Drivers of small utility vehicles lose loads, and patience, to drop tailgates that rattle or shake open. The vehicle maker needs a lever-operated draw latch for the upper corners of the cargo box. It must pull the gate onto its steel stops, stay shut over rough ground without being locked, and open with a gloved hand. It lives outdoors in mud and road salt.

**What it fits.** The box's flat mounting face has two M6 tapped holes, 24 mm apart along the draw. A cross panel drops from the face 40 mm ahead of the nearer hole. An M8 screw comes through this panel from the front, 27.5 mm down; nobody can reach behind it. The face is open there, 20 mm wide and 12 mm back from the panel. The gate's keeper is a hook, 25 mm wide, that opens toward the face. Its seat is 24 mm above the face and 101 mm ahead of the nearer M6 hole, give or take 2 mm. The vehicle maker supplies screws of any standard type, and shims.

**Who makes it.** A general metalware firm with presses, turning, die casting, welding, wire forming, cold heading, sawing, broaching, moulding and finishing, and the usual stockists.

| Need | Target |
|---|---|
| Volume | 40,000 a year |
| Working draw | 500 N |
| Proof draw, no permanent set | 1,290 N (290 lbf) |
| Hand force at working draw | 100 N at most |
| Push on the end of the open lever | 200 N, no damage |
| Reach beyond the closed position | 20 mm at least |
| Draw adjustment | 2 mm either way |
| Size above the face, closed | 300 x 60 x 50 mm |
| Grip | 90 mm long, 20 mm finger gap |
| Locking | 6 mm pin or 40 mm padlock |
| Mass | 0.4 kg at most |
| Duty | 20,000 openings |
| Salt spray | 240 h, no red rust |
| Factory cost | €3 at most |

# The design

Positions are measured from the handle's pivot: x rearward, heights from the mounting face.

## Holding a gate that shakes

**1. The latch pulls past dead centre.** A slam latch holds a gate but doesn't draw it in with 500 N. A cam lever draws, but relies on friction to stay shut. I choose a handle that carries a wire bail past the line between keeper and pivot. The gate's own pull then keeps the handle closed, with no spring or catch to pay for. At 500 N it holds with 500 x 3.85 mm = 1.9 N m; rough ground is still to be tried.

**2. The pivot sits at the keeper's height, 24 mm.** The bail's ends turn in the handle 34.5 mm behind the pivot and 5.5 mm below it, a crank of 34.9 mm. Closed, the handle is 9 degrees past centre and the bail's line 2.7 degrees. Opening by 93 degrees moves the crossbar 25.6 mm. A 25 mm crank with the same bail would give 19.4 mm, short of the 20 mm asked. A 45 mm crank at the same leverage needs a 198 mm handle, which adds 35 g and takes the latch to about 0.41 kg, over the limit.

## A loop that is also the spring

**3. Each bail leg has a knee.** Dead centre lies 0.30 mm beyond the closed position, so something must stretch. Straight 5 mm legs have a stiffness of about 70,000 N/mm and would not let the handle through. A 54-degree knee puts the wire 20 mm off the line of pull. I estimate 1 mm of stretch at 500 N, to be tested. The peak at dead centre is then about 650 N.

**4. The wire is 5 mm, hard drawn, EN 10270-1 SH.** At proof each leg takes 645 N: 645 x 20 / 12.3 mm³ = 1,050 MPa in bending. With curvature and tension it is about 1,180 MPa, against an elastic limit near 1,330. Wire of 4 mm would see over 2,000 MPa. Wire of 6 mm is twice as stiff and would double the rise at dead centre. Mild wire would yield at the working draw, where bending alone is 410 MPa.

**5. A sleeve closes the loop.** The legs run 23 mm from the centre plane, but the handle's walls carry the ends at 11 mm. That offset tries to tilt each end with up to 645 x 12 = 7.7 N m. A crimped tube, 8 x 1.2 mm and 18.5 mm long, joins the ends between the walls.

## A handle for gloves

**6. The handle is a channel in 2 mm DC01.** A flat strip, 24 mm wide, would reach 1,130 MPa where the grip begins under a 200 N push. The channel, 18.3 mm deep, sees about 63 MPa. Its end is 153.5 mm from the pivot, which leaves 92 mm of grip behind the base. With a handle 17 mm longer, and 2.28 mm sheet here and in the base, the latch would weigh 0.43 kg, 0.03 kg too much. In 2 mm sheet that longer handle would load the open stop to 182 MPa, against 164 MPa now. Round the pivots the walls deepen to 34.3 mm to hold the bail.

**7. Low embosses set the side play.** They bring the handle from 24 to 25.2 mm wide, between cheeks 26.14 mm apart. They keep the rest of the walls off the cheeks unless the handle is forced sideways.

## One folded base for every fixing

**8. The base is a single pressing in the same sheet.** Welded ears and a weld nut would add operations to 40,000 pieces; a progressive die forms these features in the strip. The cost aim decides this.

**9. A tab reaches behind the cross panel.** The tab is bent down from the floor, with metal from the window. It takes 17 of the opening's 20 mm in width, and at most 10 of the 12 mm back. The draw presses it forward against the panel, through shims. A drawn collar makes the hole 5 mm deep, 1 mm of it a rounded mouth. Its 7.4 mm bore takes an M8 thread-forming screw, so no nut has to be held.

**10. Two floor slots, 7 x 11 mm, set the draw.** M6 screws can move 2.5 mm each way in them. The tab meets the bare panel at the end of the forward 2.5 mm. A threaded adjuster on the bail would cost more pieces.

**11. The pieces make their own stops.** Closed, the bail's ends seat in V notches in the cheeks. Open, the handle's front edges, raked by 3 degrees, land on the floor. A tongue at the nose catches the idle crossbar.

**12. One cheek carries a lock eye.** Its 12 mm hole lines up with 11.5 mm holes in the handle. The other cheek stays below the pin's path.

## A pivot that can't work loose

**13. The pivot is a 6 mm semi-tubular rivet in C10C.** A bolt and locknut are two bought pieces, and overtightening pinches the cheeks. At proof the rivet sees 1,290 / 56.5 mm² = 23 MPa in double shear; the open stop's 3.45 kN makes that 61 MPa. Its bore ends inside the near cheek, 0.3 mm short of the inner face, so both shear planes are solid.

## Making

- **Base:** progressive die, with all holes punched in the flat. Inside radii are 1.5 mm at the cheeks and 2 mm at tab and tongue. A tie across the window steadies the nose while the cheeks fold; one stroke on a broaching press then removes it.
- **Handle:** progressive die, with the burr inside, away from the hand.
- **Bail:** CNC bent to its final shape, then stress relieved. Corners have an inside radius of 5.5 mm, over one wire diameter.
- **Sleeve:** S235 tube, sawn and tumbled.
- **Rivet:** cold headed.
- **Finish:** powder coat over phosphate on base, handle and bail; zinc on sleeve and rivet, which are deformed at assembly.
- **Bought:** coil, wire and tube. The vehicle maker supplies screws and shims.

## Assembly

1. Hold the sleeve in the handle on a jig, in line with the bail's holes.
2. Spring the bail's ends apart over the handle and let them enter the sleeve.
3. Crimp the sleeve through the handle's open underside.
4. Lower the handle between the cheeks, with the bail over the nose.
5. Insert the rivet from the far side and roll its end on the near cheek.
6. Check free swing, the snap past centre and the lock holes.

## Check against the brief

| Target | Verdict |
|---|---|
| 40,000 a year | Met: dies, wire bending and heading suit it |
| 500 N draw | Met by calculation: about 450 MPa in the bail, and 595 at dead centre, against 1,330 |
| 1,290 N proof | To be tested: the bail's margin is only 1.1, and the sleeve's is thin |
| Hand force 100 N | Met by calculation: at most 650 N x 8 mm / 113 mm = 46 N; depends on the estimated stretch |
| 200 N on open handle | Not yet met: 200 x 153.5 / 8.9 = 3.45 kN on two 10.5 mm² faces, 164 MPa if they bear fully; their outer 0.4 mm overlaps the cheeks' bend radii and touches first. DC01 may yield from 140 MPa, so before release the faces must clear the radii, and either they must grow or the sheet be stronger |
| Reach 20 mm | Met: 25.6 mm |
| Adjustment 2 mm | Met: 2.5 forward, 2.5 back, which takes up the keeper's 2 mm; mid-slot puts its seat at 22 + 80.5 + 1 (stretch) - 2.5 (half the wire) = 101 mm |
| 300 x 60 x 50 mm | Met: 249 x 51 x 43.3 mm |
| Grip 90 mm, gap 20 mm | Met: 92 mm, and at least 22 mm |
| Pin or padlock | Pin met: 5.75 mm of play at 51 mm lets the handle lift 6.5 degrees, short of dead centre at 9; padlock to be tested |
| 0.4 kg | Met by calculation: 47 cm³ x 7.85 = 0.37 kg, about 0.38 coated |
| 20,000 openings | To be tested |
| 240 h salt spray | To be tested |
| €3 | Not costed; served by five pieces, one sheet gauge and no adjuster; material, press, coating and die costs must be added up |

Trade-offs:

- The single eye makes the latch handed. Open: the vehicle maker must say if it may face the other way at one corner, or that side needs a mirrored base.
- The metal below the handle's lock holes is only 2.4 mm wide; the padlock test must include a forced lift.
- The rivet has no shoulder, so the rolling stroke must be limited or the cheeks pinch.
- With the handle fully open, the tongue reaches only 0.7 mm under the crossbar. It must be lengthened unless a tolerance sum shows that it always catches.

design.py (build123d, millimetres) builds the pieces and their assembly, and ends with product, the parts list, where each made piece names the folder of its shop programs. Its other words: bodies: what moves as one, the first standing still; joins: how the copies of a body hold; joints: a tree, each at 0 in the pose drawn; holds_by: the pair that keeps a setting, or hand, or load; stops: copies that meet at the end of a range; followers: pushed along until they touch; order: each copy with the way it comes from, and how far; show: about six seconds of the product at work; stands: false if it is held, hung or bolted down; mounted: what a wall, door or bench holds; set: formed after fitting; part_of: the larger machine; yearly: how many are made in a year; spec: the ratings, loads, sizes and flows of such a product.

FILE: design.py
"""Over-centre tailgate latch: stamped base and handle, wire bail with a crimp sleeve, semi-tubular rivet."""
from math import asin, atan2, cos, degrees, dist, hypot, radians, sin, sqrt, tan

from build123d import *


T = 2  # sheet, base and handle

# Base: x runs back from the rivet, z up from the mounting face
BASE_W, BASE_R = 30.14, 1.5
PIVOT_Z, PIVOT_HOLE = 24, 6.4
NOSE_X, NOSE_R, HEEL_X = -74, 12.5, 57.5
PEAK_Z, PEAK_R, ARM_SLOPE = 36.8, 10, 16.2
NOTCH_R = 2.6  # the bail's ends seat here: the closed stop
EYE_R, EYE_HOLE, EYE_BLEND = 10.5, 12, 5  # a padlock's shackle goes through the eye and the wall next to it
FAR_Z, FAR_R = 20, 1.5  # the far cheek has no eye and stays this low behind its notch
WINDOW_X0, WINDOW_X1, WINDOW_Z = -57.5, -11.5, 6.5
WINDOW_R0, WINDOW_R1 = 3.5, 1.5
FINGER_R = 2  # inside radius of the bends in tab and tongue
TAB_W, TAB_DROP, TAB_R, TAB_HOLE_DROP = 17, 36.5, 6.5, 27.5
# The tab's flat front lies behind a panel; an M8 thread-forming screw (DIN 7500) comes through that and takes the collar as its nut
COLLAR_BORE, COLLAR_H, COLLAR_R = 7.4, 3, 1
SLOTS_X, SLOT_L, SLOT_W = (22, 46), 11, 7  # for two M6 screws; the draw is set on these, with shims before the tab
TONGUE_W, TONGUE_R, TONGUE_BLEND, TONGUE_X = 11.5, 3, 2, -79
RAMP_L, RAMP_SLOPE, LIP_SLOPE = 8.5, 45, 32

# Handle: x runs back from the rivet, z up from it
HANDLE_W, HANDLE_R = 24, 6  # outside width, inside radius
HANDLE_X1, HANDLE_TOP = 153.5, 19.3
HANDLE_OPEN = 93  # degrees from closed at which the walls' front edges lie flat on the base's floor: the open stop
CHIN_Z, CHIN_SLOPE, CHIN_BLEND, CHIN_R = 6, 16.5, 8, 8  # these edges fall back below CHIN_Z
WALL_Z, WALL_R = -15, 10  # lower edge of the walls round the pivots
GRIP_X, GRIP_Z, GRIP_SLOPE, GRIP_BLEND, GRIP_R = 63, 1, 36, 35, 7
BOSS_D, BOSS_H = 11, 0.6  # embossed bearing faces keep the walls off the cheeks
CRANK, CRANK_HOLE = (34.5, -5.5), 5.6  # the bail's pivot: the handle closes 9 degrees past dead centre, the bail's line 2.7
LOCK, LOCK_HOLE = (51, 2.3), 11.5  # in line with the base's eye when closed
CARRIER_W, CARRIER_STEP = 7, 0.3  # a step at each end, where it is cut from the strip

# Bail: x runs back from the crossbar, along the legs
WIRE, BAIL_W = 5, 46  # hard-drawn spring wire, EN 10270-1 SH; the width is on its centre line
CORNER_R = 8
LEG_L, KNEE_ANGLE, KNEE_R, SHIN_L = 91, 54, 25, 35
END_GAP, END_CHAMFER = 1, 0.5  # the ends are sprung into the handle and all but meet there

# Sleeve: z runs along it, from its middle
SLEEVE_D, SLEEVE_WALL, SLEEVE_L, CRIMP_L = 8, 1.2, 18.5, 16  # closes the bail's loop between the handle's walls

# Rivet: z runs from under its head to the clinch
RIVET_D, RIVET_BORE, BORE_DEPTH = 6, 4.4, 1.7
HEAD_D, HEAD_H, HEAD_RIM, HEAD_R = 11, 1.8, 0.6, 0.3  # oval head
CLINCH_D, CLINCH_H = 10, 1.1

HANDLE_LIFT = 10
KEEPER_Z = PIVOT_Z  # the vehicle's hook opens toward the mounting face: the crossbar rises into it and seats at this height


def toward(point, length, angle):
    """The point that lies `length` from `point`, at `angle` from +x."""
    return point[0] + length * cos(radians(angle)), point[1] + length * sin(radians(angle))


def flank(seat, top, offset):
    """Slope of a notch's flank that passes `seat` and `top`, `offset` apart across it."""
    return degrees(atan2(top[1] - seat[1], abs(top[0] - seat[0])) + asin(offset / dist(seat, top)))


def round_corners(sketch, corners):
    """Rounds the sketch's corner nearest to each point, by that point's radius."""
    for point, radius in corners:
        fillet(sketch.vertices().sort_by_distance((*point, 0))[0], radius)


def channel(width, radius, depth=60):
    """Section of a U that stands on the origin and opens upward."""
    with BuildSketch() as section:
        for inset, mode in ((0, Mode.ADD), (T, Mode.SUBTRACT)):
            with Locations((0, inset)):
                RectangleRounded(width - 2 * inset, 2 * depth, radius + T - inset, align=(Align.CENTER, Align.MIN), mode=mode)
        split(bisect_by=Plane.XZ.offset(-depth))
    return section.sketch


def cheek_profile(near):
    """The base from the side, with its window, notch and pivot hole; the near cheek has the lock eye."""
    seat, eye = (CRANK[0], PIVOT_Z + CRANK[1]), (LOCK[0], PIVOT_Z + LOCK[1])
    nose = (NOSE_X, PEAK_Z + NOSE_X * tan(radians(ARM_SLOPE)))
    peak = (0, PEAK_Z)
    fall, rise = flank(seat, peak, NOTCH_R), flank(seat, eye, NOTCH_R + EYE_R)
    notch = toward(seat, NOTCH_R / cos(radians(fall + rise) / 2), (rise - fall) / 2 - 90)
    if near:
        rear = [(HEEL_X, eye[1]), toward(eye, EYE_R, 90 + rise)]
    else:
        rear = [(HEEL_X, FAR_Z), toward(notch, (FAR_Z - notch[1]) / sin(radians(rise)), rise)]
    window = [(WINDOW_X0, 0), (WINDOW_X0, WINDOW_Z), (WINDOW_X1, WINDOW_Z), (WINDOW_X1, 0)]
    with BuildSketch() as profile:
        Polygon((HEEL_X, 0), *rear, notch, peak, nose, (NOSE_X, 0), *window, align=None)
        round_corners(profile, [(nose, NOSE_R), (peak, PEAK_R), (notch, NOTCH_R), (window[1], WINDOW_R0), (window[2], WINDOW_R1)])
        if near:
            with Locations(eye):
                Circle(EYE_R)
                Circle(EYE_HOLE / 2, mode=Mode.SUBTRACT)
            round_corners(profile, [((HEEL_X, eye[1] - EYE_R), EYE_BLEND)])
        else:
            round_corners(profile, [(corner, FAR_R) for corner in rear])
        with Locations((0, PIVOT_Z)):
            Circle(PIVOT_HOLE / 2, mode=Mode.SUBTRACT)
    return profile.sketch


# Middle lines of the tab and the tongue, from root to tip; the tab's root lies within the floor
TAB_X = WINDOW_X1 - FINGER_R - T / 2
TAB = [(WINDOW_X1 + T, T / 2), (TAB_X, T / 2), (TAB_X, -TAB_DROP)]
CREST = toward((TONGUE_X, T / 2), RAMP_L, 180 - RAMP_SLOPE)
LIP_L = (CREST[1] - T / 2 * cos(radians(LIP_SLOPE))) / sin(radians(LIP_SLOPE))  # the tip bears on the mounting face
TONGUE = [(NOSE_X, T / 2), (TONGUE_X, T / 2), CREST, toward(CREST, LIP_L, 180 + LIP_SLOPE)]


def make_base():
    with BuildPart() as base:
        for near in (True, False):
            with BuildSketch(Plane.XZ):
                add(cheek_profile(near))
            extrude(amount=BASE_W, dir=(0, -1 if near else 1, 0))
        with BuildSketch(Plane.YZ):
            add(channel(BASE_W, BASE_R))
        extrude(amount=-NOSE_X, both=True, mode=Mode.INTERSECT)
        for line, width, radius in ((TAB, TAB_W, TAB_R), (TONGUE, TONGUE_W, TONGUE_R)):
            with BuildSketch(Plane.XZ):
                with BuildLine():
                    FilletPolyline(*line, radius=FINGER_R + T / 2)
                trace(line_width=T)
            extrude(amount=width / 2, both=True)
            tip = base.faces().sort_by_distance((line[-1][0], 0, line[-1][1]))[0]
            fillet(tip.edges().sort_by(SortBy.LENGTH)[:2], radius)
        fillet(base.edges().filter_by(Axis.Z).sort_by_distance((NOSE_X, 0, T / 2))[:2], TONGUE_BLEND)
        with BuildSketch(Plane.YZ.offset(TAB_X + T / 2)):
            with Locations((0, -TAB_HOLE_DROP)):
                Circle((COLLAR_BORE + T) / 2)
        extrude(amount=COLLAR_H)
        with Locations(Plane.YZ.offset(TAB_X)), Locations((0, -TAB_HOLE_DROP)):
            Hole(COLLAR_BORE / 2)
        fillet(base.edges(Select.LAST).filter_by(GeomType.CIRCLE).sort_by(Axis.X)[0], COLLAR_R)
        with BuildSketch():
            with Locations(*[(x, 0) for x in SLOTS_X]):
                SlotOverall(SLOT_L, SLOT_W)
        extrude(amount=T, mode=Mode.SUBTRACT)
    return base.part


def nose_at(z):
    """The point at height z on the handle's front edge, which is raked to meet the floor at the open stop."""
    return (T - PIVOT_Z - z * cos(radians(HANDLE_OPEN))) / sin(radians(HANDLE_OPEN)), z


HANDLE_X0 = nose_at(HANDLE_TOP)[0]


def wall_profile():
    """The handle from the side, with its holes."""
    brow, neck, tail = nose_at(CHIN_Z), (GRIP_X, GRIP_Z), (HANDLE_X1, GRIP_Z)
    chin = (brow[0] + (CHIN_Z - WALL_Z) * tan(radians(CHIN_SLOPE)), WALL_Z)
    belly = (GRIP_X - (GRIP_Z - WALL_Z) / tan(radians(GRIP_SLOPE)), WALL_Z)
    with BuildSketch() as profile:
        Polygon((HANDLE_X0, HANDLE_TOP), brow, chin, belly, neck, tail, (HANDLE_X1, HANDLE_TOP), align=None)
        round_corners(profile, [(brow, CHIN_BLEND), (chin, CHIN_R), (belly, WALL_R), (neck, GRIP_BLEND), (tail, GRIP_R)])
        for centre, d in (((0, 0), PIVOT_HOLE), (CRANK, CRANK_HOLE), (LOCK, LOCK_HOLE)):
            with Locations(centre):
                Circle(d / 2, mode=Mode.SUBTRACT)
    return profile.sketch


def make_handle():
    with BuildPart() as handle:
        with BuildSketch(Plane.YZ):
            with Locations(Location((0, HANDLE_TOP), 180)):
                add(channel(HANDLE_W, HANDLE_R))
        extrude(amount=HANDLE_X1, both=True)
        with BuildSketch(Plane.XZ):
            add(wall_profile())
        extrude(amount=HANDLE_W, both=True, mode=Mode.INTERSECT)
        for depth, mode in ((0, Mode.ADD), (T, Mode.SUBTRACT)):
            with Locations(*[Plane((0, side * (HANDLE_W / 2 - depth), 0), z_dir=(0, side, 0)) for side in (1, -1)]):
                Cone(BOSS_D / 2 + BOSS_H, BOSS_D / 2, BOSS_H, align=(Align.CENTER, Align.CENTER, Align.MIN), mode=mode)
        with Locations(Plane.XZ):
            Hole(PIVOT_HOLE / 2)
        with Locations((HANDLE_X0, 0, HANDLE_TOP), (HANDLE_X1, 0, HANDLE_TOP)):
            Box(2 * CARRIER_STEP, CARRIER_W, 3 * T, mode=Mode.SUBTRACT)
    return handle.part


END_X, END_Z = toward((LEG_L, 0), SHIN_L, -KNEE_ANGLE)  # the axis of the bail's ends
BAIL_RADII = [CORNER_R, KNEE_R, CORNER_R, CORNER_R, KNEE_R, CORNER_R]


def bail_corners():
    """The wire's centre line from end to end."""
    side = [(0, BAIL_W / 2, 0), (LEG_L, BAIL_W / 2, 0), (END_X, BAIL_W / 2, END_Z), (END_X, END_GAP / 2, END_Z)]
    return [*[Vector(p) for p in reversed(side)], *[Vector(x, -y, z) for x, y, z in side]]


def make_bail():
    corners = bail_corners()
    with BuildPart() as bail:
        with BuildLine() as path:
            FilletPolyline(*corners, radius=BAIL_RADII)
        with BuildSketch(Plane(corners[0], z_dir=corners[1] - corners[0])):
            Circle(WIRE / 2)
        sweep(path=path.wire())
        chamfer(bail.faces().filter_by(GeomType.PLANE).edges(), END_CHAMFER)
    return bail.part


def make_sleeve():
    """As crimped: its waist is closed onto the wire, and keeps the tube's area."""
    outer, bore = SLEEVE_D / 2, SLEEVE_D / 2 - SLEEVE_WALL
    waist = sqrt(outer**2 - bore**2 + (WIRE / 2)**2)
    crimp, end = CRIMP_L / 2, SLEEVE_L / 2
    with BuildPart() as sleeve:
        with BuildSketch(Plane.XZ):
            Polygon((waist, 0), (waist, crimp), (outer, end), (bore, end), (WIRE / 2, crimp), (WIRE / 2, 0), align=None)
        revolve(axis=Axis.Z)
        mirror(about=Plane.XY)
    return sleeve.part


def make_rivet(tail=0):
    """`tail`: the length of tube that stands out before it is rolled over."""
    shank, bore, floor = RIVET_D / 2, RIVET_BORE / 2, BASE_W - BORE_DEPTH
    with BuildPart() as rivet:
        with BuildSketch(Plane.XZ) as section:
            with BuildLine():
                crown = TangentArc((0, -HEAD_H), (HEAD_D / 2, -HEAD_RIM), tangent=(1, 0))
                Polyline(crown @ 1, (HEAD_D / 2, 0), (shank, 0), (shank, BASE_W + tail))
                Polyline(crown @ 0, (0, floor), (bore, floor), (bore, BASE_W + tail))
                if tail:
                    Line((shank, BASE_W + tail), (bore, BASE_W + tail))
                else:
                    Line((shank, BASE_W), (CLINCH_D / 2, BASE_W))
                    SagittaArc((bore, BASE_W), (CLINCH_D / 2, BASE_W), CLINCH_H)
            make_face()
            round_corners(section, [((shank, 0), HEAD_R)])
        revolve(axis=Axis.Z)
    return rivet.part


REACH = hypot(END_X, END_Z)  # from the bail's pivot to its crossbar


def crank_at(lift):
    """The bail's pivot in the base's frame, with the handle `lift` degrees from closed."""
    return Pos(0, 0, PIVOT_Z) * Rot(0, -lift, 0) * Pos(CRANK[0], 0, CRANK[1])


def droop_on_ramp(lift):
    """Degrees by which the free bail points down when its crossbar lies on the tongue's ramp."""
    above = (crank_at(lift).position - (TONGUE_X, 0, T / 2)).rotate(Axis.Y, -RAMP_SLOPE).Z
    return degrees(asin((above - (T + WIRE) / 2) / REACH)) - RAMP_SLOPE


DROOP = droop_on_ramp(HANDLE_LIFT)
BAIL_SWING = 180 + DROOP - HANDLE_LIFT - degrees(asin((HANDLE_TOP - CRANK[1] + WIRE / 2) / REACH))  # back onto the grip
CLEAR_Z = CREST[1] + T / 2 + WIRE / 2  # height at which the crossbar passes the tongue's crest


def pose(lift, height):
    """Both joints, with the handle `lift` degrees from closed and the crossbar `height` above the mounting face."""
    droop = degrees(asin((crank_at(lift).position.Z - height) / REACH))
    return {"lever": lift - HANDLE_LIFT, "swing": lift - HANDLE_LIFT + DROOP - droop}


TILT = degrees(atan2(TAB_DROP, HEEL_X - WINDOW_X1 + FINGER_R))
BASE_AT = Pos(0, 0, HEEL_X * sin(radians(TILT))) * Rot(0, 0, 90) * Rot(0, TILT, 0)
HANDLE_AT = BASE_AT * Pos(0, 0, PIVOT_Z) * Rot(0, -HANDLE_LIFT, 0)
CRANK_AT = BASE_AT * crank_at(HANDLE_LIFT)
BAIL_AT = CRANK_AT * Rot(0, HANDLE_LIFT - DROOP + degrees(atan2(END_Z, END_X)), 0) * Pos(-END_X, 0, -END_Z)
SLEEVE_AT = CRANK_AT * Rot(90, 0, 0)
RIVET_AT = BASE_AT * Pos(0, BASE_W / 2, PIVOT_Z) * Rot(90, 0, 0)

if __name__ == "__main__":
    assembly = Compound(children=[
        BASE_AT * make_base(),  # Base-1
        HANDLE_AT * make_handle(),  # Handle-1
        BAIL_AT * make_bail(),  # Bail-1
        SLEEVE_AT * make_sleeve(),  # Sleeve-1
        RIVET_AT * make_rivet(),  # Rivet-1
    ])

UP, PULL = Plane(BASE_AT).z_dir, (BAIL_AT.position - CRANK_AT.position) / REACH
product = {
    "name": "Over-centre tailgate latch",
    "yearly": 40000,
    "part_of": "cargo box of a utility vehicle",
    "stands": False,
    "mounted": ["Base-1"],
    "pieces": {  # the paint is a powder coat
        "Base": {"folder": "base", "material": "steel DC01", "finish": "#2b2e36 paint"},
        "Handle": {"folder": "handle", "material": "steel DC01", "finish": "#2b2e36 paint"},
        "Bail": {"folder": "bail", "material": "spring steel", "finish": "#2b2e36 paint"},
        "Sleeve": {"folder": "sleeve", "material": "mild steel S235", "finish": "zinc steel", "set": True},
        "Rivet": {"folder": "rivet", "material": "cold-heading steel C10C", "finish": "zinc steel", "set": True},
    },
    "bodies": {"base": ["Base-1", "Rivet-1"], "handle": ["Handle-1"], "bail": ["Bail-1", "Sleeve-1"]},
    "joins": [["Rivet-1", "Base-1", "stake"], ["Sleeve-1", "Bail-1", "crimp"]],
    "joints": [
        # In use the keeper's pull holds the handle on its stop, past centre; without a keeper it only falls there
        {"name": "lever", "type": "hinge", "on": "base", "moves": "handle", "at": HANDLE_AT.position, "axis": [1, 0, 0],
         "range": [-HANDLE_LIFT, HANDLE_OPEN - HANDLE_LIFT], "holds_by": "posed"},
        {"name": "swing", "type": "hinge", "on": "handle", "moves": "bail", "at": CRANK_AT.position, "axis": [-1, 0, 0],
         "range": [0, BAIL_SWING]},
    ],
    "stops": [
        {"joint": "lever", "at": -HANDLE_LIFT, "between": ["Bail-1", "Base-1"]},
        {"joint": "lever", "at": HANDLE_OPEN - HANDLE_LIFT, "between": ["Handle-1", "Base-1"]},
        {"joint": "swing", "at": 0, "between": ["Bail-1", "Base-1"]},
        {"joint": "swing", "at": BAIL_SWING, "between": ["Bail-1", "Handle-1"]},
    ],
    "followers": [{"joint": "swing", "between": ["Bail-1", "Base-1"], "toward": -1}],  # the idle bail rides on the tongue
    "order": [
        {"put": ["Base-1"]},
        {"group": "lever", "steps": [
            {"put": ["Handle-1"]},
            {"put": ["Sleeve-1"], "from": -UP, "travel": 30},  # on a jig, in line with the holes
            {"put": ["Bail-1"], "from": UP, "travel": 60},  # sprung open over the handle and let go; then the sleeve is crimped
        ]},
        {"put": ["@lever"], "from": UP, "travel": 50},
        {"put": ["Rivet-1"], "from": [-1, 0, 0], "travel": 45},
    ],
    "show": [
        {"move": pose(HANDLE_OPEN / 2, CLEAR_Z), "seconds": 0.7, "steady": True},  # the handle opens
        {"move": pose(HANDLE_OPEN - 2, CLEAR_Z), "seconds": 0.7, "steady": True},  # and the bail reaches out under the keeper
        {"move": pose(HANDLE_OPEN - 2, KEEPER_Z), "seconds": 0.5},  # it is raised into the hook
        {"move": pose(HANDLE_OPEN / 2, KEEPER_Z), "seconds": 0.9, "steady": True},  # the handle draws it in
        {"move": pose(0, KEEPER_Z), "seconds": 0.9, "steady": True},  # and goes past centre onto its stop
        {"move": pose(0, KEEPER_Z), "seconds": 0.6},
        {"move": pose(HANDLE_OPEN / 2, KEEPER_Z), "seconds": 0.7},  # lifted again, it slackens the bail
        {"move": pose(HANDLE_OPEN / 2, CLEAR_Z), "seconds": 0.3},  # which drops out of the hook
        {"move": {"lever": 0, "swing": 0}, "seconds": 0.6},
    ],
    # 1290 N is the proof load, and the working draw about 500 N; 200 N is a hand's full force
    "spec": {"loads": [{"on": "Bail-1", "newtons": 1290, "way": PULL, "at": BAIL_AT.position}, {"joint": "lever", "newtons": 200}]},
}
